Subject: A drone that catches other drones

Hello,

We rent out airspace protection, with or without our own crew, to stadiums, prisons and power stations. We need a battery-powered multi-rotor drone that follows an intruding drone by radar, throws a net over it and brings it away. We expect to need 200 a year. Hired crews are rough with equipment: they land hard, fly in the rain and reload in the dark. Price matters, but a unit that stands idle costs us more, so think of the upper middle of the market.

Each flight needs two shots. After one, the catch stays on a line and is carried off; it can weigh up to 6 kg. The other is for heavier drones, which must come down slowly. The pilot must be able to drop the line at any time. A snagged catch must not pull the aircraft down, and nothing under the hull may foul the line as the catch swings.

Ready to fly, it must stay within 2.2 m wide, 1.8 m long and 0.75 m high. Packed, it must pass a van door 1.1 m wide, without tools. Takeoff mass, without a catch, is 18 kg at most. We want 12 minutes of hover with a fifth of the battery left. It must survive a 3 g landing with a quarter of that sideways.

The radar is ours: 206 mm high, 81 wide, 46.5 deep, 0.68 kg, 18 to 36 V, 39 W. Each side has two M3 threads, 41 mm behind its face and 120 mm apart. It must look straight ahead with nothing in front of it.

Crews change nets and batteries by hand. Mixing up the two nets must never make a shot dangerous. Before anyone works on the aircraft, they must be able to switch off propellers and launchers from outside.

Regards,
Head of fleet

# The design

**What the catch does to the lift**

At 18 kg with 6 kg on the line, the rotors carry 24 × 9.81 = 235 N. Four rotors would each give 59 N all the time, and a stopped motor would mean a fall. Six give 39 N each. With one stopped and its opposite idling, the other four must each give 44 N to hold the empty aircraft at 18 kg, or 49 at the 19.9 kg it now weighs. That is too close to their estimated rating of 50 to count as shown, so it has to be tested, as does control in yaw. I take six.

The propellers are 568 mm across. The closest shafts, front to side, stand 592 mm apart, so the discs clear by 24 mm. The direct-drive motors are rated at 1.35 N·m and peak at 1.7. I estimate 0.027 N·m per newton of lift, which gives 50 N continuously and about 62 N at peak. Each motor is rolled 3° about its arm, neighbours opposite ways. At 35 N that gives 1.8 N sideways at 0.7 m on a side arm, or 1.3 N·m of yaw, more than the rotor's own drag torque of 0.94.

**Through the van door**

The aircraft is 1.96 m wide, so the arms must fold. If they folded upward, a latch would have to carry the lift. I fold them down, on a 6 mm pin 24 mm below the tube's axis. Lift then presses each arm's socket shut against a milled block at the hull: 62 N at 491 mm is 30 N·m, or about 0.7 kN on the face's upper edge. The sprung hook on top carries only the arm's weight and knocks.

The fold stops at 75°. Hanging straight down, a side motor's pod would reach 526 mm below the hull, which stands 520 mm above the ground. At 75° it clears by about 30 mm. With the blades folded back along the arms, the width is about 0.95 m.

The arm tubes are 30 × 1.5 mm aluminium 7075. At the socket's mouth, 62 N × 438 mm over 912 mm³ gives 30 MPa. Rolled carbon would be lighter: the arm, leg and skid tubes hold about 500 cm³, so it would save some 0.6 kg. But aluminium dents where carbon splinters, and it suits rough crews. The leads run inside the tubes.

**Legs out of the line's way**

The line hangs 171 mm off the centre and the skids stand at 307. Fixed legs would save two actuators, but a swinging catch would wrap round them. So the legs swing up 73° under the side arms.

A 3 g landing puts 273 N on each skid, which is 69 N·m at the leg's pivot. On a 32 mm crank that is 2.2 kN, and a small actuator gives 300 N. A strut and lever therefore lock each leg with their knee 5° past centre on a stop, and the landing bypasses the actuator. It only breaks the knee and lifts the leg, over 28 of its 30 mm stroke. The 25 × 1.5 mm leg tube sees 61 N·m at the knuckle, or 99 MPa.

**Firing without bending the hull**

The hull is two 3 mm phenolic laminate plates, 38 mm apart, with the root blocks, leg brackets and actuator post between them. Phenolic routes cleanly, does not conduct under the boards and lets radio through. Carbon would be stiffer.

The radar stands upright under the nose with a net head on each side. The heads end 11 mm behind its face, so its view is free. The large head has four 12 mm barrels at 40 bar, 452 N each, which leave 1,450 N along the axis after their splay. That acts 145 mm below the hull, so the moment is 210 N·m. One thin plate can't take that in bending. An aluminium rib over each frame rail ties both plates together, so they take it in their own planes, up to 5.2 kN in the upper and 6.6 kN in the lower.

The small head, at 15 bar, throws the tethered net. The large one's line pulls out a drag parachute. Each head plugs on to its launcher over an O-ring and is held by two sprung clasps, opened with a pinch. The small head's key is 8 mm wide and the strong launcher's slot 6.6, so upright it does not go on. Upside down, a single key would pass under the launcher, where nothing stops it, so the small head has a second one on its underside and goes on neither way up. Upright, the large head does fit the weaker launcher, which only gives a weak shot. Upside down, its single key passes under either launcher, and one of its deep barrels then points up through the front propeller; a stop is still needed there.

**Letting go**

The line's steel ring hangs in a C-shaped hook and pulls through the hook's centre, so the servo holds no torque. To open under 59 N it overcomes friction at an 8 mm radius: 59 × 0.4 × 0.008 = 0.19 N·m, against 0.5 rated. A snagged catch first tears 80 N webbing, then breaks a 105 N weak link.

**Power and safety**

The battery has 12 cells, 44.4 V and 16 Ah. It slides in under the tail, where its 4.3 kg balances the nose, and a printed catch holds it. A power board between the plates feeds six arms with a 40 A fuse each, and converters for 24, 12 and 5 V. The rotors run only while a loop through the right arming switch is closed, so a cut lead stops them. The left switch cuts the launcher valves. Both levers stand out under the hull.

**How the pieces are made**

At 200 aircraft a year, the fittings are milled from aluminium and the plates routed. Docks, cradles and other small nylon housings are powder printed, and the rim is printed in seven ASA panels. The canopy is one vacuum-formed ASA sheet, which needs leaning sides. Moulds go to the blades, 1,200 of each hand, to the pod covers and to the thin, deep shells, which need draft and even walls.

**Rain, assembly and service**

The canopy's gasket is one closed ring that presses on the back of each root block, so water runs off over the rim. The pod covers have drain holes, and the two large boards get a coat of acrylic varnish, with their sockets masked.

The lower plate is built up first: leg locks, root blocks, rim, ribs, releases and power board. The upper plate closes it. Cage, payload frame and radar hang below. Finished arms are pinned on and plugged in, then come canopy, legs, propellers, launchers and battery. Openings in the upper plate lie over fuses, plugs and hanger screws, so work on these needs only the canopy off. A damaged arm comes away with one pin and its plugs; a front arm's lead is also tied to the upper plate.

**Check against the brief**

- Size ready to fly: met, 1.96 × 1.61 × 0.68 m against 2.2 × 1.8 × 0.75.
- Packed width: met, about 0.95 m against 1.1, without tools.
- Takeoff mass: missed. My sum is 19.9 kg against 18. Carbon tubes would recover only a third of the excess. The battery can lose at most 1 kg, as 12 minutes at 18 kg need 2.2 kW × 0.2 h / 0.8 = 0.55 of its 0.71 kWh; the milled fittings must lose the other 0.9 kg, and whatever the changes below add. Whether they can spare that much is open.
- Carrying 6 kg: missed, as there is no margin. At 25.9 kg the mean is 42 N, and the off-centre line raises the hardest worked rotor to about 50 N, its rating. The motors must be stronger, for this and for a snagged catch, and with them the battery's fuse and plug, which six such motors could overload; by how much has to be worked out, and they add mass. Both cases are then to be tested.
- Snagged catch: missed. I estimate 61.8 N on that rotor as the weak link breaks, against a peak of 62, which leaves nothing to steer with.
- Dropping the line: met on torque, with 0.34 of 0.5 N·m even at the weak link's 105 N. Whether the ring also falls free when the line pulls at a slant is to be tested.
- Nothing to foul the line: missed. The legs are clear once up, which takes 28 mm at 4.8 mm/s, about 6 s. But a rod antenna hangs 148 mm behind the hook and reaches 242 mm below the hull, so a catch that trails back by more than about 35° can lay the line against it. One that swings forward and inward can lay it against the left launcher. The antenna must move clear of line and parachute, to where the hull does not hide it from the ground. The launcher needs a smooth guard over its tap, its clasps and the head's lower key, which the line slides off but which still lets the net's own line out and a hand in. Place and shape have to be worked out.
- Hover: to be tested. 2.2 kW at 18 kg becomes about 2.6 at 19.9, and four fifths of 710 Wh then lasts 13 minutes.
- Landing: to be tested. The extra mass adds a tenth to every load. Strut and tube still hold on paper: 2.4 kN presses the links' eyes against their 6 mm pins with 67 MPa, where the aluminium yields at 275, and the leg tube sees 110 against about 500. But the bracket's screws in the laminate need a drop test.
- Two shots, and a slow descent for heavy drones: fitted. Net reach and sink rate are to be tested, as are the screws of frame and ribs in the laminate under recoil.
- Radar mounting and view: met. The holes lie 41 mm behind its face and 120 mm apart, the 24 V converter can give 72 W for its 39, and the heads end 11 mm behind the face. Following an intruder with it is to be tested.
- Changes by hand: met, as the battery has only a catch and a plug to undo and each head two clasps, though the hook must be commanded open to take a new line. Reloading in the dark is to be tried with crews.
- Net mix-up: missed. Either way up, an 8 mm key keeps the small head out of the strong launcher's 6.6 mm slot, and the large head upright on the weaker launcher only gives a weak shot. But the large head still goes on either launcher upside down. Its outer deep barrel then ends 64 mm below the hull and throws its weight 64 mm up for every 78 forward and 43 outward, through the front propeller's disc about 150 mm from the shaft. A peg on the frame over each launcher must stop the head's deep side, which reaches 97 mm from the axis, and clear the upright heads, which reach 52 mm up. Its place and shape have to be worked out.
- Outside switches: missed. The levers lie between the propellers, so the pilot must stop these by radio before anyone reaches in, from the tail and so behind the muzzles. A way to switch off from beyond the blades has still to be worked out. The left switch leaves gas under pressure behind the valves, so a tap on the rear of each launcher shuts off the cartridge and vents the rest while a net is changed.
- Rain: to be tested.
- Price: not costed.

**Not yet fit to reload or to carry a catch**

The model that follows still lacks the lighter battery and fittings, the stronger motors with their fuse and plug, the antenna's new place, the launcher's guard, the stop against an upside-down large head and a switch beyond the blades. All of them hold up its release.

design.py (build123d, millimetres) builds the pieces and their assembly, and ends with product, the parts list, where each made piece names the folder of its shop programs. Its other words: bodies: what moves as one, the first standing still; joins: how the copies of a body hold; joints: a tree, each at 0 in the pose drawn; stops: copies that meet at the end of a range; loops: pins that close a linkage; springs: their two ends; cables: drawn only; order: each copy with the way it comes from, and how far; show: about six seconds of the product at work; limbs: a latch, tab or flap that bends as part of its piece; carries: the load of its use; yearly: how many are made in a year; spec: the ratings, loads, sizes and flows of such a product; drives: what moves each axis; tools: tool points with their payload; balances: it walks, flies, swims or balances. Part 1 of 5:

FILE: design.py
"""Net-capture hexacopter: six folding arms, retracting legs, a radar and two net launchers."""

import math
from functools import cache

from build123d import *


# The nose points to -y. Hull pieces have z = 0 at the hull's underside.
# Every screw into metal is set with medium threadlocker, and the nuts on screws lock themselves.
X, Y, Z = Vector(1, 0, 0), Vector(0, 1, 0), Vector(0, 0, 1)
SIDES = (1, -1)
PITCH = {2.5: 0.45, 3: 0.5, 4: 0.7, 5: 0.8}
CLEAR = {3: 3.4, 4: 4.5, 5: 5.5}
LEAD_IN, HEAD_SEAT_D = 0.3, 6.5
PILOT = {2.2: 1.7, 2.9: 2.3}  # for thread-forming screws
INSERT_L, SHORT_INSERT_L, DOCK_INSERT = 4, 3, (4, 8)  # brass inserts: lengths of M3; thread and length
INSERT_D = {3: 4, 4: 5}
ROLL_PIN_D = 3  # ISO 8752 spring pins, which clock and hold the legs and tees on their tubes
DRAFT = 1

# Hull: right half of its widest line, from nose to tail
HULL_LINE = [(117, -374), (156, -222), (188, -195), (204, -85), (204, 70), (184, 162), (147, 183), (95, 222)]
HULL_CORNER = 10
RIM_H, RIM_CREASE, RIM_WALL, RIM_END_R = 50, 26, 2.2, 0.8
RIM_TOP_IN, RIM_FOOT_IN = 6, 7  # how far the rim leans in above and below its crease
RIM_LEDGE_IN, RIM_LEDGE_T, RIM_SEAM, RIM_COLLAR_L = 19, (3, 3.6), 0.2, 12  # ledges: width, thickness at edge and root
PLATE = 3
FLOOR_IN, DECK_IN, DECK_Z, DECK_CORNER = 9.5, 22, 41, 3.5
DECK_TOP = DECK_Z + PLATE
FLOOR_SCREW_IN, CANOPY_SCREW_IN = 15, 11
RIM_SCREW_SPOTS = [(0, 0.28), (1, 0.2), (1, 0.8), (3, 0.25), (4, 0.1), (4, 0.86), (5, 0.65), (7, 0.6), (8, 0.22)]  # edge of the hull line, share of it
PORT_AT, PORT_D = (-75, 18), 18  # camera port in the nose: x, z
INLET_AT, INLET_SIZE, INLET_L, PLUG_NOSE, PLUG_L = (-52, 18), (36, 16), 16, 9, 22  # QS8-size socket in the tail: x, z
INLET_EARS, INLET_SCREW_X, INLET_SEAT, POLE_X, POLE_D = (58, 20), 24, 4, 9, 8

# Arms: middle of the root face, heading, length to the motor, roll of the motor
ARM_ROWS = [((173, -210), -50.5, 428, -3), ((207, 3), 0, 498, 3), ((167, 175), 60, 391, -3)]
ARM_Z, DIHEDRAL, FOLD = 31, 5, 75
PROP_ANGLES = [38, 99, -27, -26, 80, 23]
TUBE_D, TUBE_WALL, CLAMP_PLAY, SLIT = 30, 1.5, 0.05, 1.5
BLOCK_W, BLOCK_BACK, BLOCK_END, BLOCK_TOP = 40, -9, -34, 26.5
BLOCK_SCREWS = [(x, y) for x in (-17.5, -28.5) for y in (-15.5, 15.5)]
BLOCK_POCKET, BLOCK_WAY_D, WAY_Z, WAY_BUSH, BLOCK_THREAD = (22, 30), 20, -4, (18, 8), 9
LIP_SCREW, LIP_THREAD = (-5, 22.5), 7.5  # in both ends of the lip that the latch hooks over: x, z
HINGE_AT, HINGE_D, EAR_R, EAR_GAP = (7, -24), 6, 6.5, 26.2
LUG_W, LUG_R, LUG_L, HEEL_L = 24, 6.8, 15, 5
BUSH_OD, BUSH_L, BUSH_FLANGE = 8, 6, (12, 1)
SLEEVE_D, SLEEVE_BLEND = 35, 7.5
SOCKET_L, SOCKET_FLATS, SOCKET_SEAT, SOCKET_WAY_D = 60, 34, 4, 26
KEEL_W, KEEL_TOP, PINCH_Z, PINCH_R, PINCH_XS = 13, 18, -21.5, 4, (30, 52)
CROSS_X = 30
SAW_D, SOCKET_SAW_AT = 40, (36, -33)  # where the slitting saw stops
LATCH_AT, LATCH_PIN_D, LATCH_W, PADDLE_W, HOOK_X, PADDLE_X, LATCH_OPEN = (30, 23), 4, 8, 16, 19, 40, 12
FORK_W, FORK_R, LATCH_PLAY = 16, 5, 0.2
HOOK_AT, HOOK_RO, HOOK_RI, HOOK_TIP_Z = (1, 27.5), 12.5, 7.6, 23
SPRING_X, SPRING_D, SPRING_WIRE, SPRING_Z, SPRING_FREE = 46, 5, 0.6, (16.5, 30.5), 18
PIN_HEAD, PIN_PLAY = 1.5, 0.03
CLIPS = {4: (3.2, 7, 0.6), 6: (5, 11, 0.7), 10: (8, 16, 1)}  # pin: groove, outside, thickness of its DIN 6799 clip

# Motor pod: origin on the arm's axis under the motor
POD_D, POD_TOP, POD_FOOT, POD_ROOF, POD_WALL, POD_CHAMFER, POD_BEVEL_END = 86, 12, -6, 3, 2.5, 3, 151
POD_SLEEVE, POD_SEAT, POD_WAY_D, POD_WAY_L, POD_WAY_Z = (-87, -44), -50, 13, 12, 2
POD_NOSE, BAND_D, BAND_L, BAND_GROOVES, BAND_GRIP = 4, 33, 19, (6, 13), 0.3  # the band lies behind each side pod
POD_KEY_X, POD_KEY_D = -71, 3.1  # a short screw keys the pod to a hole in the tube's wall and leaves the bore to the leads
BEACON_WAY, POD_BUSH = (-47, 3.4), (-45, 11.5, 5)  # x, diameter; x, bore, length
BEACON_SLEEVE = (-18, 2.8, 13)  # z, bore, length
FIN_W, FIN_Z, FIN_SAW_Z, FIN_XS, FIN_SCREWS = 14, -28, -33.5, (POD_SLEEVE[0], -56), [(-79, -23), (-63, -23)]
COVER_H, COVER_WALL, COVER_CONE, COVER_BOSS, COVER_THREAD = 6, 2, 8, (16, 2), 8
COVER_SCREWS = [(26, 26), (-26, 26), (-26, -26), (26, -26)]
DRAIN_X, DRAIN_D = -30, 4  # on the cover's inboard side, which is its lowest
LAMP_X, LAMP_BOARD, LAMP_WINDOW, LAMP_SCREW_Y, LAMP_Z, LAMP_PILOT_L = 24, (12, 32, 1), (7, 16), 12.5, -5, 5.2
LAMP_PADS = [(-1.8, -8.1), (1.8, -8.1)]
ESC_D, ESC_H, PHASE_AT, PHASE_D, ROOF_WAY_D = 62, 9, (0, 22), 12, 17  # the roof's edge stands back from the phases
ESC_NOTCH, PHASE_SOCKET, LAMP_SOCKET = (-16, 22), (-16, 5.5, -6), (-16, 21, -2)  # its sockets: x, width; y, pitch, z; x, y, z
MOTOR_D, MOTOR_H, MOTOR_BASE_H, MOTOR_PCD, MOTOR_SHAFT = 69, 33, 6, 30, 8  # base: 4 x M4 on a 30 circle
MOTOR_SCREWS = [(MOTOR_PCD / 2 * math.cos(a), MOTOR_PCD / 2 * math.sin(a)) for a in map(math.radians, (45, 135, 225, 315))]
MOTOR_VENTS = (8, 23, 11, 5)  # in the bell's top: number, radius, length, width
STATOR_D, STATOR_Z, STATOR_SLOTS = 62, (8.5, 26.5), 24
BEACON_D, BEACON_H, BEACON_LENS = 34, 17, (30, 11)

# Propeller: origin on the motor's top
HUB_L, HUB_W, HUB_NECK, HUB_PLATE_Z, HUB_GAP, HUB_CORE, CAP_T = 56, 25, (25, 3), 8, 7, 19, 3
HUB_PCD, HUB_SCREW_D, HUB_PILOT = 20, 3.2, (6, 2)  # 4 x M3 on a 20 circle, round the motor's spigot
HUB_SCREWS = [(HUB_PCD / 2 * math.cos(a), HUB_PCD / 2 * math.sin(a)) for a in map(math.radians, (60, 120, 240, 300))]
PIVOT_X, PIVOT_D, EYE_R, EYE_T, SHANK_L, SHIM, BLADE_FOLD = 19, 5, 9, 5.5, 15, 0.5, 92
BLADE_STEP = 12
# from the pivot: station, leading edge (y, z), trailing edge (y, z), thickness, camber, edge land
BLADE_ROWS = [(13, 8.6, 0, -8.6, 0, 5.2, 0, 4.6), (25, 10, 0.6, -12, -1.6, 4.8, 0.4, 2.8), (37, 13.5, 1.8, -22, -7, 4.2, 1.6, 1.5), (49, 16.5, 2.8, -31, -12, 3.8, 2.4, 1),
              (61, 17, 3, -33, -12.2, 3.6, 2.4, 1), (109, 15.2, 2.6, -29, -6.6, 3.2, 1.6, 1), (157, 13.5, 2.2, -25, -3.4, 2.7, 1, 1), (205, 11.8, 1.8, -21, -1.8, 2.3, 0.7, 1),
              (253, 10, 1.4, -17, -1, 1.8, 0.5, 1), (265, 6, 1, -16, -0.9, 1.5, 0.4, 1)]

# Legs: origin on the pivot, z up the leg
LEG_X, LEG_Y, LEG_DROP, SPLAY, RETRACT = 168, -37, 16, 14.6, 73
LEG_OFFSET, LEG_L, LEG_D, LEG_WALL = 11, 509, 25, 1.5
KNUCKLE_D, KNUCKLE_Z, KNUCKLE_SEAT, KNUCKLE_R = 28, (-40, -12), -9, 9
KNUCKLE_PINCHES, KNUCKLE_SAW_AT, KNUCKLE_PIN_Z = [(-7.5, -35), (-7.5, -24)], (-20, -26), -22
LEG_PIN_D, LEG_BUSH_OD, LEG_BUSH_L, LEG_BUSH_FLANGE = 10, 12, 9, (18, 1)
CRANK_L, CRANK_ANGLE, CRANK_R, CRANK_W, SIDE_PLAY = 32, 44, 6, 6, 0.1
# The down-lock: a strut of two links and a lever, whose knee lies past centre on a stop, so that a landing bypasses the actuator
STRUT_L, STRUT_R, STRUT_T, OVER_CENTRE = 40, 5.5, 3, 5
LOCK_L, LOCK_TILT, LOCK_HEEL, HORN_L, HORN_ANGLE = 28, 16, (18, -3), 18, -41  # the heel: from x, at z
# The bracket stands between floor and deck, seen from the pivot
BRACKET_W, BRACKET_GAP, BRACKET_ROOF, BRACKET_FORK, BRACKET_CORNER, BRACKET_THREAD = 40, 22, -30, (-16, 27), 6.5, 8  # the roof starts at x; the fork widens from x, up to z
BRACKET_FOOT, BRACKET_TOP = LEG_DROP + PLATE, LEG_DROP + DECK_Z
BRACKET_LINE = [(-74, BRACKET_FOOT), (-37, BRACKET_FOOT, BRACKET_CORNER), (-4.5, -10.5, 10), (10.5, -10.5, 10), (10.5, 4, 10), (2, BRACKET_FOOT, 10), (-8, BRACKET_TOP), (-55, BRACKET_TOP, 6), (-74, 30, 3)]
BRACKET_WINDOW, BRACKET_FLOOR_XS, BRACKET_DECK_XS, BRACKET_SCREW_Y = (-25, 32, 30, 20), (-68, -50), (-36, -15), 15.5
KNEE_SLOT, LEG_SLOT, LEG_NOTCH = (103, 19), (125, 41), (175, 30, 11.5)  # in the floor: from x, width; the last in the rim too, with its height
RAM_X, RAM_Z, RAM_PIN_D, RAM_FORK_W = 23, 27, 4, 14  # the actuator's rear pin
POST_W, POST_HALF, CLEVIS_R, CLEVIS_SLOT, POST_SCREW_X = 16, 11, 5.5, 7.5, 5.5  # the post between both actuators
SKID_D, SKID_WALL, SKID_L, SKID_CAP_D, SKID_CAP_L, SKID_CAP_END, SKID_CAP_GRIP = 18, 1.5, 552, 28, 26, 4, 0.3
TEE_L, TEE_D, TEE_H, TEE_SEAT, TEE_WAIST, TEE_LUG_W, TEE_PIN_Z = 64, 23, 40, 11, 12, 10, 20
TEE_LEG_PINCH, TEE_SKID_PINCH, TEE_LEG_SAW_AT, TEE_SKID_SAW_AT = (-18.5, 35), (27, 15), (-29, 38), (38, 18)
HULL_Z = SKID_CAP_D / 2 + LEG_L * math.cos(math.radians(SPLAY)) - LEG_OFFSET * math.sin(math.radians(SPLAY)) + LEG_DROP

# Canopy: z = 0 under its flange. A tier is its foot's z and outline, its top's outline, and the top's y, z and tilt.
CANOPY_WALL, CANOPY_FOOT_IN, CANOPY_NOTCH, CANOPY_CORNER, CANOPY_EDGE = 1.7, 16, -15.5, 7, 4
GASKET_T, GASKET_GAP, GASKET_PRESS = 1.5, 1, 0.3  # the last against each root block's back
DAM_END, DAM_POCKET = -23.5, (8.4, 2.8)  # behind each root block, over two of the deck's screws
BASE_Z, SPINE_Z, DOME_AT, DOME_TILT = 20, 47, (-88, 64), -12.5
BASE_TOP = [(104, -272), (134, -205), (166, -180), (179, -85), (179, 70), (161, 150), (132, 165), (86, 194)]
SHOULDER = (18, [(98, -266), (118, -150), (174, -82), (174, 68), (141, 140), (82, 188)], [(76, -250), (100, -140), (161, -72), (161, 64), (129, 129), (74, 174)], (0, 32, 0))
HUMP = (19, [(103, -197), (120, -149), (78, -9)], [(46, -140), (53, -122), (42, -45)], (*DOME_AT, DOME_TILT))
SPINE = (29, [(70, -70), (66, 150), (48, 176)], [(52, -55), (44, 142), (34, 162)], (0, SPINE_Z, 0))
BLISTER = (29, [(60, -28), (158, -44), (160, 66), (132, 114), (60, 110)], [(86, -6), (143, -14), (146, 56), (130, 86), (86, 82)], (0, 60, 1))
HOOD_ROWS = [(-354, 62, 54, 8), (-332, 70, 53, 22), (-305, 76, 52, 34), (-265, 80, 52, 43), (-215, 82, 52, 46), (-165, 82, 52, 46)]  # y, half width at foot and top, height
HOOD_LIP = [(-352, 0), (-322, 42)]
SCOOP, SCOOP_AT, SCOOP_TILT = (0, [(17, -20), (21, 52)], [(31, -30), (35, 68)], (0, 14, 0)), (-316, 29), 10  # a channel down the hood: its floor passes through y, z
HATCH_AT, HATCH_SIZE, HATCH_T, HATCH_WINDOW, HATCH_XS, HATCH_YS = 88, (62, 130), 2, (36, 100), (-25, 25), (-58, 58)
HATCH_SCREWS, NUT_PLATE = [(x, y) for x in HATCH_XS for y in HATCH_YS], (62, 10, 4)
DOME_ROWS = [(-9, 58, 50, 62), (1, 62, 46, 60), (9, 54, 42, 54), (15, 36, 32, 40)]  # height, half width, reach to front and rear
DOME_ROOM = [(-1, 46, 39, 47), (6, 50, 39, 50), (12.5, 37, 30, 39)]
STRAP_LINE, STRAP_T = [(-146, 32.5), (-137, 32.5), (-123, 68), (-132, 69.5)], 2
PUCK_D, PUCK_H, LEAD_D = 46, 11, 8
EYES, EYE_POST_D, POST_THREAD, POST_CHAMFER = [(131, -156), (-131, -156)], 10, 8, 0.4

# Battery cage, seen from the side: y, z
BAR, RAIL_END_THREAD = 10, 9
CAGE_W, CAGE_Z, CAGE_Y = 166, -88, (30, 249)
CAGE_SIDE = [(-4, 0), (-4, -19, 3), (8, -38), (32, CAGE_Z, 3), (249, CAGE_Z), (249, -75, 2), (212, -58, 5), (210, 0), (130, 0), (130, -20, 5), (71, -68, 5), (51, -68, 5), (30, -34), (24, -19, 5), (24, 0)]
CAGE_WINDOW = [(168, -20, 4), (188, -20, 4), (188, -68, 4), (104, -68, 3.5)]
CAGE_TOP_Y, CAGE_TOP_SIDE, CAGE_TOP_UP = (-4, 210), (3, 17, 140, 200), (10, 100, 150, 190)
CAGE_LOW_Y, CAGE_LOW_SIDE, CAGE_LOW_UP = (36, 246), (45, 201), (55, 140, 226, 238)
CAGE_FLOOR_WINDOWS, STOP_SCREWS = [(80, 58, 62), (152, 58, 62), (212, 36, 26)], (-50, 50)  # y, width, length
BATTERY_Y, BATTERY_PLAY, BATTERY_LEAD = (40, 242), 0.3, (228, -28)
BATTERY_BEVEL, BATTERY_VENT_XS, BATTERY_RIB_ZS = 8, (3, -7, -17, -27), (-30, -37.5, -45, -52.5)
BATTERY_NOTCH_Z, BATTERY_SCREW = (-50, -42), (68, -16)
BUTTON_AT, BUTTON_D, BUTTON_SEAT = (31, -19), 9, 2
CATCH_Y, CATCH_W, CATCH_T, CATCH_BARB, CATCH_BEND, CATCH_SCREWS = (168, 256), 24, 3, 4, 6, (174, 184)
BARB_Y, BARB_BRIDGE = (BATTERY_Y[1] + 0.2, BATTERY_Y[1] + 6.2), 5
BUMPER_Y, BUMPER_H, BUMPER_EAR = 232, 32, (12, 0, 14, 18)  # the ear: x, y, width, length

# Payload frame and radar
FRAME_W, FRAME_FRONT, FRAME_REAR, FRAME_Z = 198, -286, -150, -102
FRAME_FACE = [(102, 0), (102, FRAME_Z, 2), (93, FRAME_Z), (91, -99, 3.5)], [(83, -84, 3.5), (69, -38), (66, 0)]
FRAME_FACE_WINDOW = [(91, -14, 3.5), (78, -14, 3.5), (78, -31), (85, -58, 3.1), (91, -58, 3.1)]
FRAME_SIDE = [(FRAME_FRONT, 0), (FRAME_FRONT, FRAME_Z), (-182, FRAME_Z, 4), (FRAME_REAR, -12, 4), (FRAME_REAR, 0)]
FRAME_SIDE_WINDOWS = [[(-186, -13, 3.5), (-268, -13, 3.5), (-268, -62, 3.5), (-246, -62, 3.5)], [(-178, -28, 3.5), (-228, -68, 3.5), (-192, -68, 3.5)]]
FRAME_RAIL_SIDE, FRAME_RAIL_UP = (-268, -250, -178, -160), (-259, -241, -214, -187, -169)  # they take the launchers' recoil
RIB_Y, RIB_SHOULDER, RIB_HEEL, RIB_SEAT, RIB_DECK_YS = (-265, -163), -195, 8, 5, (-250, -228, -201)  # a rib over each rail, between floor and deck
DECK_TONGUE = (12, 26)  # over each rib: half its width at tip and root
BEAM_W, BEAM_Z, BEAM_YS, BEAM_FACE, BEAM_UP, BEAM_END, BEAM_THREAD = 16, -91, (-278, -203), (-91, -54, 54, 91), (-72, 72), 4, 6.5
RADAR, RADAR_Y, RADAR_TOP = (81, 46.5, 206), -388, -1.5
RADAR_WINDOW, RADAR_WINDOW_Z, RADAR_FIN_PITCH, RADAR_SCREWS = 63, 62, 6, [(-347, -30), (-347, -150)]
RADAR_WAIST_Y, RADAR_POCKETS = 14, (-18, -6, 6, 18)  # its sides: where the waist's fins end, and the pockets behind them
RADAR_SOCKETS, RADAR_SOCKET_L = (40, 10), 9  # supply and Ethernet
RADAR_CHEEK = [(-354, 0), (-354, -164, 3), (-318, -164, 5), (-289, -99, 5), (-289, 0)]
RADAR_CHEEK_WINDOW = [(-316, -18, 4), (-300, -18, 4), (-300, -92, 4), (-316, -122, 4)]
RADAR_RAIL_Y, RADAR_RAIL_SIDE, RADAR_RAIL_UP = (-339, -289), (-333, -295), (-323, -305)
BELLY_Y, BELLY_TOP, BELLY_FOOT, BELLY_H, BELLY_WALL, BELLY_EAR = -135, (76, 100), (68, 84), 132, 2, (7.6, 6)
BELLY_VENTS = [*[(0, s * 34, 24, 4) for s in SIDES], *[(s * 26, 0, 4, 32) for s in SIDES]]  # x, y, width, length
BELLY_SIDE_SCREW, RADIO_LUG_D = (14, -120), 8  # y, z
BELLY_SCREWS, RADIO, RADIO_SCREWS = [(x, y) for x in (-41, 41) for y in (-18, 18)], (40, 56, 90), [(x, y) for x in (-12, 12) for y in (-12, 12)]

# Launchers: origin on the axis, at the muzzle's shoulder
GUN_X, GUN_Y, GUN_Z = 117, -283, -145
GUN_D, GUN_L, MUZZLE, GUN_GROOVE, GUN_SCREWS, CRADLE_SCREW = 44, 78, (20, 7), (31, 6, 2.5), (14, 26), (13, 29)
SEAL, SEAL_GROOVE, SEAL_Y, OUTLET_D = (16, 2.5), (16.2, 3.3), -3.5, 12  # O-ring 16 x 2.5 on the muzzle, squeezed by a fifth
TONGUE_W, TONGUE_L, TONGUE_Z, TONGUE_PLAY = {"large": 6, "small": 8}, 6, (23, 30), 0.3
GUN_BAR = {"large": 40, "small": 15}  # as each regulator is set
VALVE, CARTRIDGE_D, CARTRIDGE_UP, CARTRIDGE_ROLL = (46, 62, 48), 22, 39, 21
TAP, TAP_BAR = (18, 4), ((-3, 3), 12, (-10, 6))  # the hand tap on the valve's rear: its disc, and the bar that fingers turn (x, length, z)
DOCK_FOOT, DOCK_PLAY, BARB_PLAY = 40, 0.6, 0.8  # both plays are more than two printed faces stray together
SADDLE_W, SADDLE_Y, SADDLE_Z = 36, (0, 66), (13, DOCK_FOOT - DOCK_PLAY)
RAIL_END, RAIL_NECK, RAIL_HEAD, RAIL_LUGS, RAIL_LUG_L, RAIL_LUG_Z = 60, 6, 9, (0, 19, 51), 9, (44, 48)  # a T-rail: half widths, and its lugs
CONTACT, CONTACT_Z = (10, 4, 4), 43.5
DOCK_Y, DOCK_SECTION = (-3, 68), [(-15, DOCK_FOOT), (14, DOCK_FOOT), (14, 53, 3), (2, 72), (-10, 86, 2), (-15, 86)]
DOCK_SCREWS, DOCK_ARM, DOCK_BARB, DOCK_BRIDGE = [(7, 72), (24, 55), (62, 55), (62, 70)], (8, 3.5, 30), 2.5, (4, 4)  # the bridge: from y, so far over the arm
DOCK_TAB_Y, DOCK_TAB_Z = (-8, -3.5), 89
DOCK_TRAVEL = GUN_L - DOCK_Y[1]  # forward, until the cartridge's socket meets the dock and the lugs stand over the gaps
CRADLE_EAR = [(0, 30), (0, 52, 5), (48, 81, 6), (74, 81, 6), (104, 54, 2), (66, 54), (66, 30)]
EAR_SECTION = [(15, 30), (18, 30), (18, 62, 4), (5.5, 82), (3, 80.4), (15, 61, 2)]
HEAD_NECK, HEAD_FLARE, HEAD_FRONT, HEAD_WALL, HEAD_PILOT_D, LID_T, HEAD_LIP = 40, -15, -93, 2, 8, 1, (1, 6)
LIDS = {"small": [(15, 51), (38, 42), (40.5, 26), (40.5, -26), (38, -42), (15, -51)], "large": [(24, 48), (52, 39), (56, 22), (63, -67), (57, -87), (28, -97)]}  # right halves
LID_LOBES = {"small": [(36, 36, 7.5), (36, -36, 7.5)], "large": [(52, 33, 8), (60, -81, 9.5)]}  # over the barrels: x, z, radius
SHELLS = {  # right half at the neck and at the mouth; the barrels lie in the notches
    "small": ([(3, 21), (9.5, 20), (9.5, 9.5), (21, 9.5), (21, -9.5), (9.5, -9.5), (9.5, -20), (3, -21)],
              [(15, 50.5), (28.5, 45), (28.5, 28.5), (39.5, 28.5), (39.5, -28.5), (28.5, -28.5), (28.5, -45), (15, -50.5)]),
    "large": ([(3, 21), (9, 20), (9, 9.5), (21, 9.5), (22, -7.5), (8, -7.5), (18, -87), (8, -92)],
              [(24, 47.5), (44, 41), (44, 25.5), (55.5, 25.5), (62, -71.5), (51, -71.5), (51, -88.5), (28, -96.5)])}
NECK_BORE, NECK_CHANNEL = (20.2, 7.5), (8, 4, 46)
BARREL_D, BARREL_WALL, BARREL_ROOT, STUB_L, SPIGOT_L, GAS_WAY_D = 14, 1, 17, 8, 10, 7
WEIGHT_L, TETHER_NOTCH, CORD_GAP = {"large": 60, "small": 20}, 4, 2  # the weights' cords pass between muzzles and lid
CLASP_AT, CLASP_H, CLASP_T, CLASP_PIN, CLASP_OPEN = (25, -5), 14, 3.5, (3, 32), 7
CLASP_FINGER, CLASP_PAD, CLASP_RAKE = (14, 10), (8, -24), 7  # from the pin: the finger's start and height, the pad's tip; the barb's undercut
CLASP_SPRING_X, CLASP_SPRING_Y, CLASP_SPRING_WIRE, CLASP_SPRING_FREE = (15, 27), -11, 0.8, 15

# Parachute tube, tether releases and antennas
CHUTE_AT, CHUTE_TILT, CHUTE_D, CHUTE_L, CHUTE_WALL, CHUTE_LID, CHUTE_BEAD = (177, -91, -121), 38, 50, 128, 2, (57, 9), 0.8
CHUTE_FOOT = (149, 167), (-163, -147)  # its screws: x, y
CHUTE_SCREWS = [(x, y) for x in CHUTE_FOOT[0] for y in CHUTE_FOOT[1]]
RELEASE_AT, RELEASE_OPEN = (171, -92, -21), 70  # on the hook's axis, at the servo's ears
RELEASE_BOX, RELEASE_WING = (-41, 19, 27, -15), (-15, 12)  # from x, to x, depth, lowest z; the wing over the servo: up to x, depth
RELEASE_SCREWS, RELEASE_THREAD, TIE_AT = [(-24, 5), (7.5, 5)], 6, (-10.5, 22.5)  # x, depth; the tie takes the tether's pull to the deck
SERVO_POCKET, SERVO_THREAD, RING_SLOT_W, RING_SLOTS = (0.5, 9.5), 7, 4, [(18, -7.5), (12, -4.5)]  # play, depth; length and top of the slot's two steps
CLAW_D, CLAW_FINGER, CLAW_Z, CLAW_HUB, CLAW_FOOT, CLAW_SEAT_D, CLAW_SCREW_D, CLAW_PLAY = 25, 4.5, (13.5, 18.5), 8.2, 9.6, 6, 3.2, 0.5
CLAW_PILOT_D, CLAW_TOOTH = 5.4, (0.3, 0.2)  # its seat for the standard 25-tooth servo spline: over the teeth; their width at root and tip
CLAW_BEARING, BEARING_GRIP, BEARING_RACE_D, BEARING_WAY_D, CLAW_WASHER = (6, 13, 5), 0.01, 8.2, 11.5, (3.2, 7, 0.5)  # a 686 in an N7 seat, opposite the servo
JOURNAL_Z, BEARING_SEAT_D = (RELEASE_BOX[2] - CLAW_BEARING[2], RELEASE_BOX[2]), CLAW_BEARING[1] - BEARING_GRIP
RING_WIRE, RING_BORE = 2, 12
MAST_AT, MAST_H, MAST_D, MAST_SCREWS = (-155, 50), 58, 32, (-21, 21)
JACK_D, JACK_L = 15.9, 19  # N-type jack, 5/8-24
WHIP_X, WHIP_L, COLLAR_W, COLLAR_D, COLLAR_PLAY = 187, 138, 14, 37, 0.2
SMA_D, SMA_L, SMA_HEX, SMA_TAIL, SMA_GRIP, SMA_NUT = 6.35, 7, (8, 3), (4, 5), 4.5, (9, 9)  # SMA, 1/4-36: the jack's thread, hexagon and crimp; the plug's thread and nut
SMA_Z, COLLAR_BOSS_D, WHIP_WAY_D = -22, 13, 5  # the way lets the pigtail's small plug through

# Electronics. A unit is its middle in plan and its size.
BOARD_T = 1.6
POWER_BOARD, INTERFACE_BOARD, BOARD_HOLE_IN = ((0, 85), (120, 110)), ((0, -2), (110, 84)), 5
FLOOR_UNITS = {"Converter 24 V": ((-88, -112), (58, 38, 15)), "Converter 12 V": ((88, -112), (58, 38, 15)), "Mission computer": ((0, -232), (104, 76, 34))}
DECK_UNITS = {"Converter 5 V": ((92, -80), (46, 30, 13)), "Network switch": ((-92, -80), (52, 46, 14)), "Heading receiver": ((84, -172), (46, 36, 12))}
AUTOPILOT, DAMPER_T = ((0, -135), (45, 90, 26)), 5
GNSS_AT, GNSS_POST = (116, 38), 36
RADAR_WAY, DOCK_WAY, SERVO_WAY, SWITCH_AT, SWITCH_D, SWITCH_BUSH = (0, -311), (GUN_X, -196), (122, -70), (110, 150), 6, 9
LARGE_WAYS, SMALL_WAYS = [RADAR_WAY, (0, BELLY_Y)], [MAST_AT, *[(s * x, y) for s in SIDES for x, y in (DOCK_WAY, SERVO_WAY)]]
LANE_Y, LANES = -72, {"dock": 42, "actuator": 30, "servo": 18, "supply": 6}  # where leads rise through the deck to the interface board
DECK_WAYS = [(0, LANE_Y, 100, 24), (0, 103, 90, 116),  # x, y, width, length; the second lays the arms' fuses and the battery's terminals open
             *[(s * x, *rest) for s in SIDES for x, *rest in ((84, 80, 44, 100), (110, -126, 48, 44), (42, -160, 28, 36))]]  # over the arms' plugs, behind the front root blocks, beside the autopilot
DRIVER_WAY, DECK_LEAD, LEAD_TIE_PITCH = {3: 7, 4: 9}, [(86, 15), (126, -85)], 11  # holes that pass a screw and its key; where each front arm's lead is tied to the deck
SIDE_PLUG_Y, SWITCH_PLUG_Y = -10, 14  # at the interface board's sides
OUTLET_YS, HEADER_STEP, FEED_XS, TERMINAL_XS, TERMINAL_Y = (-36, -8, 20), 14, (-24, -6, 24), (10, 24), 45  # on the power board
ARM_FUSE_X, ARM_FUSE_STEP, FUSE_PEG_D = 30, 3.5, 2.4  # the peg of each arm's fuse holder

# Units as sold
HOBBY_SERVO_CL = 40.4  # case length
HOBBY_SERVO_W = 20  # case width
HOBBY_SERVO_EARS = 54.5  # length over the ears
HOBBY_SERVO_ET = 2.5  # ear thickness
HOBBY_SERVO_HX = 49.5  # pitch of the ear holes along the case
HOBBY_SERVO_HY = 10  # pitch of the ear holes across the case; 0 if one hole an ear
HOBBY_SERVO_HOLE = 4.4  # ear hole
HOBBY_SERVO_UP = 10  # case top above the ears' underside
HOBBY_SERVO_DOWN = 26.7  # case bottom below the ears' underside
HOBBY_SERVO_AX = 10.1  # output's axis from the nearer end of the case
HOBBY_SERVO_BOSS = 13  # collar round the output, diameter
HOBBY_SERVO_BH = 1.6  # collar's height
HOBBY_SERVO_GEAR = 10  # second round cover beside the collar, diameter
HOBBY_SERVO_SPLINE = 5.9  # output spline's outer diameter
HOBBY_SERVO_TEETH = 25  # spline teeth
HOBBY_SERVO_SH = 3.8  # spline's height above the collar
HOBBY_SERVO_SCREW = 3  # horn screw's thread
HOBBY_SERVO_WIRE = 1.3  # width of one wire in the flat lead
HEXAGON_STANDOFF_M = 3  # thread, major diameter
HEXAGON_STANDOFF_L = 8  # length
HEXAGON_STANDOFF_AF = 5.5  # width across flats
HEXAGON_STANDOFF_DEPTH = 4.0  # thread depth from each end; half of L where it runs right through
SMALL_GROMMET, LARGE_GROMMET, GROMMET_FLANGE = (12, 8, 16), (20, 15, 25), 2  # hole in the plate, bore, flange diameter; flange thickness
SERVO_HOLES = [(HOBBY_SERVO_AX - HOBBY_SERVO_CL / 2 + s * HOBBY_SERVO_HX / 2, s * HOBBY_SERVO_HY / 2) for s in SIDES]
SPLINE_Z = [HOBBY_SERVO_UP + HOBBY_SERVO_BH - HOBBY_SERVO_ET + z for z in (0, HOBBY_SERVO_SH)]  # 25-tooth spline, above the ears


# ---------------------------------------------------------------- sketching helpers
def turned(x, z, angle):
    a = math.radians(angle)
    return x * math.cos(a) - z * math.sin(a), x * math.sin(a) + z * math.cos(a)


def both_sides(half):
    """A whole outline from its right half."""
    return [*half, *[(-x, *rest) for x, *rest in reversed(half)]]


def inset(points, by):
    """The outline with every edge moved inward, all alike or each by its own amount."""
    flat, by = [Vector(p[0], p[1]) for p in points], by if isinstance(by, list) else [by] * len(points)
    hand = math.copysign(1, sum(a.cross(b).Z for a, b in zip(flat, flat[1:] + flat[:1])))
    moved = []
    for k, p in enumerate(flat):
        m, n = (Z.cross(way.normalized()) * hand for way in (p - flat[k - 1], flat[(k + 1) % len(flat)] - p))
        a, b, c = by[k - 1], by[k], m.dot(n)
        q = p + (m + n) * ((a + b) / 2 / (1 + c)) + (m - n) * ((a - b) / 2 / (1 - c) if c < 0.98 else 0)
        moved.append((q.X, q.Y, *points[k][2:]))
    return moved


def rounded_wire(corners, radii):
    ends, edges = [], []
    for k, (p, r) in enumerate(zip(corners, radii)):
        a, b = (corners[k - 1] - p).normalized(), (corners[(k + 1) % len(corners)] - p).normalized()
        half = math.acos(max(-1, min(1, a.dot(b)))) / 2
        ends.append((p + a * (r / math.tan(half)), p + (a + b).normalized() * (r / math.sin(half) - r), p + b * (r / math.tan(half))) if r else (p, p, p))
    for k, (start, middle, end) in enumerate(ends):
        edges.append(Edge.make_line(ends[k - 1][2], start))
        if radii[k]:
            edges.append(Edge.make_three_point_arc(start, middle, end))
    return Wire(edges)


def outline(points, plane=Plane.XY, corner=0):
    """A face through points (u, v) or (u, v, corner radius), facing as the plane does."""
    if sum(a[0] * b[1] - a[1] * b[0] for a, b in zip(points, [*points[1:], points[0]])) < 0:
        points = points[::-1]
    return plane * Face(rounded_wire([Vector(p[0], p[1]) for p in points], [p[2] if len(p) > 2 else corner for p in points]))


def block(xs, ys, zs, mode=Mode.ADD):
    with Locations((sum(xs) / 2, sum(ys) / 2, sum(zs) / 2)):
        Box(*(abs(b - a) for a, b in (xs, ys, zs)), mode=mode)


def rods(starts, way, d, length, mode=Mode.ADD):
    with Locations(*[Plane(Vector(p), z_dir=way) for p in starts]):
        Cylinder(d / 2, length, align=(Align.CENTER, Align.CENTER, Align.MIN), mode=mode)


def holes(mouths, way, d, depth):
    rods(mouths, way, d, depth, Mode.SUBTRACT)


def tapped(mouths, way, m, depth):
    """Blind threads, drilled three pitches deeper."""
    holes(mouths, way, m, depth)
    holes(mouths, way, m - PITCH[m], depth + 3 * PITCH[m])


def lead_in(mouth, way, d, size=0.5):
    with Locations(Plane(Vector(mouth), z_dir=way)):
        Cone(d / 2 + size, d / 2, size, align=(Align.CENTER, Align.CENTER, Align.MIN), mode=Mode.SUBTRACT)


def pin_hole(at, d, *faces):
    """Through along y, with a lead-in at each face named."""
    holes([(at[0], -SLEEVE_D, at[1])], Y, d, 2 * SLEEVE_D)
    for y in faces:
        lead_in((at[0], y, at[1]), Y * -math.copysign(1, y), d, LEAD_IN)


def pinch_holes(spots, width):
    """M3 pinch screws along y: a seat for the head, clearance in the near jaw, thread in the far one."""
    holes([(x, width / 2, z) for x, z in spots], Y, HEAD_SEAT_D, SLEEVE_D / 2)
    holes([(x, 0, z) for x, z in spots], Y, CLEAR[3], width)
    holes([(x, 0, z) for x, z in spots], -Y, 3, SLEEVE_D / 2)


def keeled(d, keels, plane, flats=None):
    """A sleeve's section with keels (width, reach along the sketch's y), blended for the cutter."""
    with BuildSketch() as section:
        Circle(d / 2)
        for width, reach in keels:
            with Locations((0, reach / 2)):
                Rectangle(width, abs(reach))
        fillet([v for v in section.vertices() if abs(math.hypot(v.X, v.Y) - d / 2) < 0.01 and abs(v.Y) > 1], SLEEVE_BLEND)
        if flats:
            Rectangle(flats, 4 * d, mode=Mode.INTERSECT)
    return plane * section.sketch


def facing(at, way):
    """A place whose z points along way."""
    return Location(Plane(Vector(at), z_dir=way))


def spot(place, *point):
    return (place * Pos(*point)).position


def way_of(place, way=Z):
    return spot(place, *way) - place.position


# ---------------------------------------------------------------- where things stand
HULL = Pos(0, 0, HULL_Z)
HULL_OUTLINE = both_sides(HULL_LINE)
ROOTS = [Pos(s * x, y, ARM_Z) * Rot(0, 0, 90 + s * (heading - 90)) for s in SIDES for (x, y), heading, _, _ in ARM_ROWS]
ARMS = [HULL * root * Rot(0, -DIHEDRAL, 0) for root in ROOTS]
ROLLS = [s * roll for s in SIDES for *_, roll in ARM_ROWS]  # a rotor that is rolled by plus turns anticlockwise
PODS = [arm * Pos(row[2], 0, 0) * Rot(roll, 0, 0) for arm, row, roll in zip(ARMS, ARM_ROWS * 2, ROLLS)]
MOTORS = [pod * Pos(0, 0, POD_TOP) for pod in PODS]
HEADINGS = [90 + s * (row[1] - 90) for s in SIDES for row in ARM_ROWS]
ROTORS = [motor * Rot(0, 0, angle - heading) for motor, angle, heading in zip(MOTORS, PROP_ANGLES, HEADINGS)]
HUBS = [rotor * Pos(0, 0, MOTOR_H) for rotor in ROTORS]
PIVOTS = [hub * Rot(0, 0, a) * Pos(PIVOT_X, 0, HUB_PLATE_Z) for hub in HUBS for a in (0, 180)]
GEAR_BAYS = [Pos(0, LEG_Y, 0) * Rot(0, 0, a) for a in (0, 180)]
BRACKETS = [HULL * bay * Pos(LEG_X, 0, -LEG_DROP) for bay in GEAR_BAYS]
LEGS = [bracket * Rot(0, -SPLAY, 0) for bracket in BRACKETS]
TEES = [leg * Pos(LEG_OFFSET, 0, -LEG_L) for leg in LEGS]
CRANK_AT, HORN_AT, KNEE_AT = turned(0, CRANK_L, -CRANK_ANGLE), turned(HORN_L, 0, HORN_ANGLE), turned(LOCK_L, 0, -LOCK_TILT)
LOCK_AT = tuple(crank - strut - knee for crank, strut, knee in zip(turned(*CRANK_AT, SPLAY), turned(STRUT_L, 0, -LOCK_TILT - OVER_CENTRE), KNEE_AT))
LOCK_STOP = LOCK_AT[1] + LOCK_HEEL[1] + STRUT_R
FOLDED = Vector(turned(*CRANK_AT, SPLAY + RETRACT)) - Vector(LOCK_AT)  # from the lever's pivot to the crank of the raised leg
LOCK_OPEN = math.degrees(math.acos((LOCK_L ** 2 + FOLDED.length ** 2 - STRUT_L ** 2) / (2 * LOCK_L * FOLDED.length)) - math.atan2(FOLDED.Y, FOLDED.X)) - LOCK_TILT
RAM_RUN, RAM_RUN_UP = (Vector(LOCK_AT) + Vector(turned(*HORN_AT, a)) + Vector(LEG_X - RAM_X, -LEG_DROP - RAM_Z) for a in (0, -LOCK_OPEN))
STROKE = round(RAM_RUN.length - RAM_RUN_UP.length, 2)
LOCKS = [bracket * Pos(LOCK_AT[0], 0, LOCK_AT[1]) for bracket in BRACKETS]
STRUTS = [lock * Pos(KNEE_AT[0], 0, KNEE_AT[1]) * Rot(0, LOCK_TILT + OVER_CENTRE, 0) for lock in LOCKS]
CLEVISES = [HULL * bay * Pos(RAM_X, 0, RAM_Z) for bay in GEAR_BAYS]
RAMS = [clevis * Rot(0, -math.degrees(math.atan2(RAM_RUN.Y, RAM_RUN.X)), 0) * Rot(roll, 0, 0) for clevis, roll in zip(CLEVISES, (180, 0))]
CANOPY = HULL * Pos(0, 0, RIM_H + GASKET_GAP)
DOME = Pos(0, *DOME_AT) * Rot(DOME_TILT, 0, 0)
GUNS = [HULL * Pos(s * GUN_X, GUN_Y, GUN_Z) for s in SIDES]
CHUTE = Pos(*CHUTE_AT) * Rot(CHUTE_TILT, 0, 0)
RELEASES = [Pos(s * RELEASE_AT[0], *RELEASE_AT[1:]) for s in SIDES]
SERVOS = [HULL * release * Location(Plane((0, 0, 0), x_dir=X * s, z_dir=-Y)) * Pos(0, 0, -HOBBY_SERVO_ET) for release, s in zip(RELEASES, SIDES)]
CAGE_RAIL_X, FRAME_RAIL_X, RADAR_RAIL_X = (CAGE_W - BAR) / 2, (FRAME_W - BAR) / 2, (RADAR[0] - BAR) / 2


def rim_screws(by):
    """Screws round the hull, so far inside its widest line."""
    line = inset(HULL_OUTLINE, by)
    half = [Vector(line[k - 1]) + (Vector(line[k]) - Vector(line[k - 1])) * (1 - share if k == 0 else share) for k, share in RIM_SCREW_SPOTS]
    return [(s * p.X, p.Y) for s in SIDES for p in half]


def board_holes(board):
    (x, y), (w, l) = board
    return [(x + s * (w / 2 - BOARD_HOLE_IN), y + t * (l / 2 - BOARD_HOLE_IN)) for s in SIDES for t in SIDES]


def unit_holes(unit):
    (x, y), (w, l, _) = unit
    return [(x + s * (w / 2 - 6), y + s * (l / 2 - 6)) for s in SIDES]


def in_plan(places, points):
    return [tuple(spot(place, x, y, 0))[:2] for place in places for x, y in points]


ROOT_HOLES = in_plan(ROOTS, BLOCK_SCREWS)
BRACKET_FLOOR_HOLES, BRACKET_DECK_HOLES = (in_plan(BRACKETS, [(x, s * BRACKET_SCREW_Y) for x in xs for s in SIDES]) for xs in (BRACKET_FLOOR_XS, BRACKET_DECK_XS))
POST_HOLES = [(s * POST_SCREW_X, LEG_Y) for s in SIDES]
RAIL_HOLES = [(s * x, y) for x, ys in ((CAGE_RAIL_X, CAGE_TOP_UP), (RADAR_RAIL_X, RADAR_RAIL_UP)) for s in SIDES for y in ys]
RIB_FLOOR_HOLES, RIB_DECK_HOLES = ([(s * FRAME_RAIL_X, y) for s in SIDES for y in ys] for ys in (FRAME_RAIL_UP, RIB_DECK_YS))
RELEASE_HOLES, TIE_HOLES = ([(s * (RELEASE_AT[0] + x), RELEASE_AT[1] - y) for s in SIDES for x, y in spots] for spots in (RELEASE_SCREWS, [TIE_AT]))
HANGER_HOLES = [*[(x, BELLY_Y + y) for x, y in BELLY_SCREWS], *CHUTE_SCREWS, *[(MAST_AT[0], MAST_AT[1] + y) for y in MAST_SCREWS]]
FLOOR_UNIT_HOLES = [p for unit in FLOOR_UNITS.values() for p in unit_holes(unit)]
DECK_UNIT_HOLES = [p for unit in DECK_UNITS.values() for p in unit_holes(unit)]
GNSS_SPOTS, SWITCH_SPOTS = ([(s * x, y) for s in SIDES] for x, y in (GNSS_AT, SWITCH_AT))


# ---------------------------------------------------------------- hull
def hull_section(by, z):
    return outline(inset(HULL_OUTLINE, by), Plane.XY.offset(z), HULL_CORNER)


def along_y(y):
    """A sketch plane at y, with x and z as in the piece."""
    return Plane.XZ.offset(-y)


def window(x, y, w, l, r=6):
    return [(x + s * w / 2, y + t * l / 2, r) for s, t in ((1, 1), (-1, 1), (-1, -1), (1, -1))]


def rim_collars(port_d, inlet_size):
    """Round the camera's port and the battery's inlet, from outside inward."""
    port = Face(Wire.make_circle(port_d / 2, Plane((PORT_AT[0], HULL_LINE[0][1], PORT_AT[1]), z_dir=Y)))
    inlet = outline(window(*INLET_AT, *inlet_size, 0.5), along_y(HULL_LINE[-1][1]))
    return [Solid.extrude(face, Y * (way * RIM_COLLAR_L)) for face, way in ((port, 1), (inlet, -1))]

INLET_SCREWS = [(INLET_AT[0] + s * INLET_SCREW_X, HULL_LINE[-1][1] - INLET_SEAT, INLET_AT[1]) for s in SIDES]


@cache
def rim_panels():
    """The rim as a whole, parted at the six root blocks and at the nose. The two ledges thin toward their edges."""
    (edge, root), (_, width, height), nose = RIM_LEDGE_T, LEG_NOTCH, HULL_LINE[0][1]
    foot, top = RIM_FOOT_IN * (1 - (PLATE + root) / RIM_CREASE) + RIM_WALL, RIM_TOP_IN * (1 - root / (RIM_H - RIM_CREASE)) + RIM_WALL
    gaps = [outline([(x, s * (BLOCK_W / 2 + 0.3)) for x, s in ((5, 1), (BLOCK_END, 1), (BLOCK_END, -1), (5, -1))], Plane(place).offset(-ARM_Z)) for place in ROOTS]
    with BuildSketch() as plan:
        add(hull_section(-0.1, 0))
        add([hull_section(RIM_LEDGE_IN, 0), *gaps], mode=Mode.SUBTRACT)
        offset(amount=-RIM_END_R)
        offset(amount=RIM_END_R)  # no feather edge at a gap
        with Locations((0, nose)):
            Rectangle(RIM_SEAM, 3 * RIM_LEDGE_IN, mode=Mode.SUBTRACT)
    with BuildPart() as room:
        loft([hull_section(by, z) for by, z in ((RIM_LEDGE_IN, PLATE + edge), (foot, PLATE + root), (RIM_WALL, RIM_CREASE), (top, RIM_H - root), (RIM_LEDGE_IN, RIM_H - edge))], ruled=True)
        add(rim_collars(PORT_D + 4, INLET_EARS), mode=Mode.SUBTRACT)
    with BuildPart() as rim:
        loft([hull_section(by, z) for by, z in ((RIM_FOOT_IN, 0), (0, RIM_CREASE), (RIM_TOP_IN, RIM_H))], ruled=True)
        add(room.part, mode=Mode.SUBTRACT)
        extrude(plan.sketch, RIM_H, mode=Mode.INTERSECT)
        extrude(hull_section(FLOOR_IN - 0.4, 0), PLATE, mode=Mode.SUBTRACT)  # the floor's seat
        for s in SIDES:  # the leg's notch runs out into the side arm's gap
            block((s * LEG_X, 2 * s * LEG_X), (LEG_Y - width / 2, ARM_ROWS[1][0][1]), (0, height), Mode.SUBTRACT)
        add(rim_collars(PORT_D + 0.3, [size + 0.4 for size in INLET_SIZE]), mode=Mode.SUBTRACT)
        holes(INLET_SCREWS, Y, HEAD_SEAT_D, INLET_SEAT)
        holes(INLET_SCREWS, -Y, CLEAR[3], RIM_COLLAR_L - INLET_SEAT)
        holes([(x, y, PLATE) for x, y in rim_screws(FLOOR_SCREW_IN)], Z, INSERT_D[3], root)
        holes([(x, y, RIM_H) for x, y in rim_screws(CANOPY_SCREW_IN)], -Z, INSERT_D[3], root)
    return rim.solids()


def make_rim_panel(station, side=1):
    """station: 0 the nose, 1 and 2 the flank before and behind the side arm, 3 the tail."""
    with BuildPart() as panel:
        add(ShapeList(s for s in rim_panels() if station == 3 or s.center().X * side > 20).sort_by(Axis.Y)[-1 if station == 3 else station])
    return panel.part


def make_floor_plate():
    with BuildPart() as plate:
        extrude(hull_section(FLOOR_IN, 0), PLATE)
        (x0, w0), (x1, w1), (x2, w2, _) = KNEE_SLOT, LEG_SLOT, LEG_NOTCH
        slot = [(x0, w0 / 2, 6), (x1, w0 / 2, 1.5), (x1, w1 / 2, 3.5), (x2, w1 / 2, 3.5), (x2, w2 / 2, 1.5), (2 * LEG_X, w2 / 2)]
        for bay in GEAR_BAYS:
            extrude(outline([*slot, *[(x, -y, *r) for x, y, *r in reversed(slot)]], Plane(bay)), PLATE, mode=Mode.SUBTRACT)
        holes([*ROOT_HOLES, *BRACKET_FLOOR_HOLES, *POST_HOLES, *RELEASE_HOLES, *TIE_HOLES], Z, CLEAR[4], PLATE)
        holes([*rim_screws(FLOOR_SCREW_IN), *RAIL_HOLES, *RIB_FLOOR_HOLES, *HANGER_HOLES, *FLOOR_UNIT_HOLES, *board_holes(POWER_BOARD)], Z, CLEAR[3], PLATE)
        holes(LARGE_WAYS, Z, LARGE_GROMMET[0], PLATE)
        holes(SMALL_WAYS, Z, SMALL_GROMMET[0], PLATE)
        holes(SWITCH_SPOTS, Z, SWITCH_D + 0.4, PLATE)
    return plate.part


def make_deck_plate():
    """It has a tab on each root block, a tongue on each frame rib, and an opening over every fuse, plug and hanger's screw, so that service leaves it in place."""
    inner, half = inset(HULL_OUTLINE, DECK_IN), BLOCK_W / 2
    tabs = [in_plan([root], [(BLOCK_END, -half), (BLOCK_BACK - 0.5, -half), (BLOCK_BACK - 0.5, half), (BLOCK_END, half)]) for root in ROOTS[:3]]
    (tip, base), end = DECK_TONGUE, RIB_Y[0]
    tongue = [(FRAME_RAIL_X - base, tabs[0][0][1]), (FRAME_RAIL_X - tip, end), (FRAME_RAIL_X + tip, end), (FRAME_RAIL_X + base, tabs[0][0][1])]
    with BuildPart() as plate:
        with BuildSketch():
            add(outline(both_sides([*tongue, *tabs[0], inner[3], *tabs[1], inner[4], *tabs[2], inner[7]]), corner=DECK_CORNER))
            for x, y, w, l in DECK_WAYS:
                with Locations((x, y)):
                    RectangleRounded(w, l, 8, mode=Mode.SUBTRACT)
            for m, spots in ((4, RELEASE_HOLES[1::2]), (3, CHUTE_SCREWS[2:])):  # these run out at the edge
                with Locations(*[(x + math.copysign(DRIVER_WAY[m] / 2, x), y) for x, y in spots]):
                    SlotCenterToCenter(DRIVER_WAY[m], DRIVER_WAY[m], mode=Mode.SUBTRACT)
        extrude(amount=PLATE)
        holes(RELEASE_HOLES[::2], Z, DRIVER_WAY[4], PLATE)
        holes([p for p in HANGER_HOLES if p not in CHUTE_SCREWS[2:]], Z, DRIVER_WAY[3], PLATE)
        holes([(s * x + t * LEAD_TIE_PITCH / 2, y) for x, y in DECK_LEAD for s in SIDES for t in SIDES], Z, CLEAR[3], PLATE)
        holes([*ROOT_HOLES, *BRACKET_DECK_HOLES, *POST_HOLES, *TIE_HOLES, *RIB_DECK_HOLES, *EYES], Z, CLEAR[4], PLATE)
        holes([*DECK_UNIT_HOLES, *board_holes(INTERFACE_BOARD), *GNSS_SPOTS], Z, CLEAR[3], PLATE)
    return plate.part


def tier(rows, wall, whole=False, side=1, edge=CANOPY_EDGE):
    """One raised step of the canopy, so far inside its outer face."""
    foot_z, foot, top, (top_y, top_z, tilt) = rows
    lean = math.tan(math.radians(tilt))
    rings = [ring if whole else both_sides(ring) for ring in (foot, top)]
    lower, upper = [Vector(x, y, foot_z) for x, y in rings[0]], [Vector(x, y, top_z + (y - top_y) * lean) for x, y in rings[1]]
    normals = [(c - a).cross(d - b) for a, b, c, d in zip(lower, lower[1:] + lower[:1], upper[1:] + upper[:1], upper)]
    foot, top = (inset(ring, [wall * math.tan(math.acos(abs(n.Z) / n.length) / 2) for n in normals])[::side] for ring in rings)
    corners = [[Vector(side * x, y, foot_z - wall) for x, y in foot], [Vector(side * x, y, top_z - wall * math.hypot(1, lean) + (y - top_y) * lean) for x, y in top]]
    step = Solid.make_loft([rounded_wire(ring, [CANOPY_CORNER - wall / 2] * len(ring)) for ring in corners], ruled=True)
    return step.fillet(edge - wall, step.faces().sort_by(Axis.Z)[-1].edges()) if edge else step


@cache
def canopy_form(wall):
    """All that lies under the canopy's outer face (0) or inner face (its wall)."""
    def bonnet(y, foot, top, z):
        line = [(foot - wall * 0.7, -wall), (top - wall * 0.7, z - wall, CANOPY_EDGE + 1 - wall)]
        return outline(both_sides(line), Plane.XZ.offset(-y))

    with BuildPart() as hood:
        loft([bonnet(*row) for row in HOOD_ROWS])
        (y0, z0), (y1, z1) = HOOD_LIP
        extrude(outline([(y0 + wall / 2, z0 - wall), (y1 + wall / 2, z1 - wall), (y0 - 20, z1), (y0 - 20, z0 - wall)], Plane.YZ), LEG_X, both=True, mode=Mode.SUBTRACT)
        add(Pos(0, *SCOOP_AT) * Rot(SCOOP_TILT, 0, 0) * Pos(0, 0, -2 * wall) * tier(SCOOP, -wall, edge=0), mode=Mode.SUBTRACT)
    with BuildPart() as form:
        add(tier((0, inset(HULL_OUTLINE, CANOPY_FOOT_IN)[:len(HULL_LINE)], BASE_TOP, (0, BASE_Z, 0)), wall))
        for step in (tier(SHOULDER, wall), hood.part, tier(HUMP, wall), tier(SPINE, wall), *[tier(BLISTER, wall, True, s) for s in SIDES]):
            add(step)
    return form.part


def flange_sketch(notch=CANOPY_NOTCH):
    with BuildSketch() as flange:
        add(hull_section(RIM_TOP_IN, 0))
        with Locations(*[Pos(0, 0, -ARM_Z) * root * Pos(notch + BLOCK_W / 2, 0) for root in ROOTS]):
            RectangleRounded(BLOCK_W, BLOCK_W + 8, 3.5, mode=Mode.SUBTRACT)
        with Locations(*rim_screws(CANOPY_SCREW_IN)):
            Circle(CLEAR[3] / 2, mode=Mode.SUBTRACT)
    return flange.sketch


def make_canopy():
    with BuildPart() as canopy:
        extrude(flange_sketch(), CANOPY_WALL)
        add(canopy_form(0))
        add(canopy_form(CANOPY_WALL), mode=Mode.SUBTRACT)
        holes(EYES, Z, CLEAR[4], RIM_H)
        holes([(x, HATCH_AT + y) for x, y in HATCH_SCREWS], Z, CLEAR[3], 2 * RIM_H)
        holes([(0, DOME_AT[0])], Z, LEAD_D, 2 * RIM_H)
        with BuildSketch():
            with Locations((0, HATCH_AT)):
                RectangleRounded(*HATCH_WINDOW, 6)
        extrude(amount=2 * RIM_H, mode=Mode.SUBTRACT)
    return canopy.part


def make_canopy_gasket():
    """One closed ring, stuck to rim and dams. It floors the canopy's notches and presses on each root block's back, so rain runs off over the rim."""
    edge = BLOCK_BACK + GASKET_PRESS
    with BuildPart() as gasket:
        extrude(flange_sketch(edge), GASKET_T)
        for root in ROOTS:
            extrude(outline(window((edge + CANOPY_NOTCH) / 2, 0, edge - CANOPY_NOTCH, BLOCK_W, 0), Plane(root).offset(-ARM_Z)), GASKET_T)
        extrude(hull_section(DECK_IN + 1, 0), GASKET_T, mode=Mode.SUBTRACT)
    return gasket.part


def make_root_dam():
    """Origin on the deck, over the arm's axis. It carries the gasket across the rim's gap, and two screws' heads locate it."""
    (width, depth), (x, y) = DAM_POCKET, BLOCK_SCREWS[1]
    with BuildPart() as dam:
        block((DAM_END, BLOCK_BACK - GASKET_PRESS), (-BLOCK_W / 2, BLOCK_W / 2), (0, RIM_H - DECK_TOP))
        with BuildSketch():
            with Locations(*[(x, s * (y + width / 2)) for s in SIDES]):
                SlotCenterToCenter(width, width, rotation=90)
        extrude(amount=depth, mode=Mode.SUBTRACT)
    return dam.part


def make_hatch():
    with BuildPart() as hatch:
        with BuildSketch():
            RectangleRounded(*HATCH_SIZE, 6)
        extrude(amount=HATCH_T)
        holes(HATCH_SCREWS, Z, CLEAR[3], HATCH_T)
    return hatch.part


def make_hatch_gasket():
    with BuildPart() as gasket:
        with BuildSketch():
            RectangleRounded(*HATCH_SIZE, 6)
            RectangleRounded(*HATCH_WINDOW, 6, mode=Mode.SUBTRACT)
        extrude(amount=GASKET_T)
        holes(HATCH_SCREWS, Z, CLEAR[3], GASKET_T)
    return gasket.part


def make_nut_plate():
    """Bonded under the canopy, it takes two of the hatch's screws."""
    with BuildPart() as plate:
        Box(*NUT_PLATE)
        holes([(x, 0, NUT_PLATE[2] / 2) for x in HATCH_XS], -Z, 3, NUT_PLATE[2])
    return plate.part


def make_antenna_cap():
    """The black dome on the hump, in the plane of the hump's top."""
    def ring(z, half, front, rear):
        return outline(both_sides([(half * 0.72, -front), (half, -front * 0.6), (half * 0.85, rear * 0.55), (half * 0.45, rear)]), Plane.XY.offset(z), 14)

    with BuildPart() as cap:
        loft([ring(*row) for row in DOME_ROWS])
        for step in (tier(HUMP, -0.05, edge=0), tier(SPINE, -0.3, edge=0)):
            add(DOME.inverse() * step, mode=Mode.SUBTRACT)
        loft([ring(*row) for row in DOME_ROOM], mode=Mode.SUBTRACT)
        extrude(outline(both_sides([(0.1, -22), (16, 4), (16, 8), (0.1, -17)]), Plane.XY.offset(DOME_ROWS[-1][0])), -0.6, mode=Mode.SUBTRACT)  # points ahead
    return cap.part


def make_ridge_strip(side):
    """In the canopy's coordinates: it runs from the dome down the hump's corner."""
    with BuildPart() as strip:
        extrude(outline(STRAP_LINE, Plane.YZ), LEG_X)
        add(tier(HUMP, -STRAP_T, edge=0), mode=Mode.INTERSECT)
        add(tier(HUMP, -0.05, edge=0), mode=Mode.SUBTRACT)
    return handed(strip.part, side)


def make_post(d, length, m):
    with BuildPart() as post:
        rods([(0, 0, 0)], Z, d, length)
        chamfer(post.edges().filter_by(GeomType.CIRCLE), POST_CHAMFER)
        tapped([(0, 0, 0)], Z, m, POST_THREAD)
        tapped([(0, 0, length)], -Z, m, POST_THREAD)
    return post.part


EYE_POST_L = RIM_H + GASKET_GAP + BASE_Z - CANOPY_WALL - DECK_TOP


def make_eye_post():
    return make_post(EYE_POST_D, EYE_POST_L, 4)


def make_antenna_post():
    return make_post(EYE_POST_D, GNSS_POST, 3)
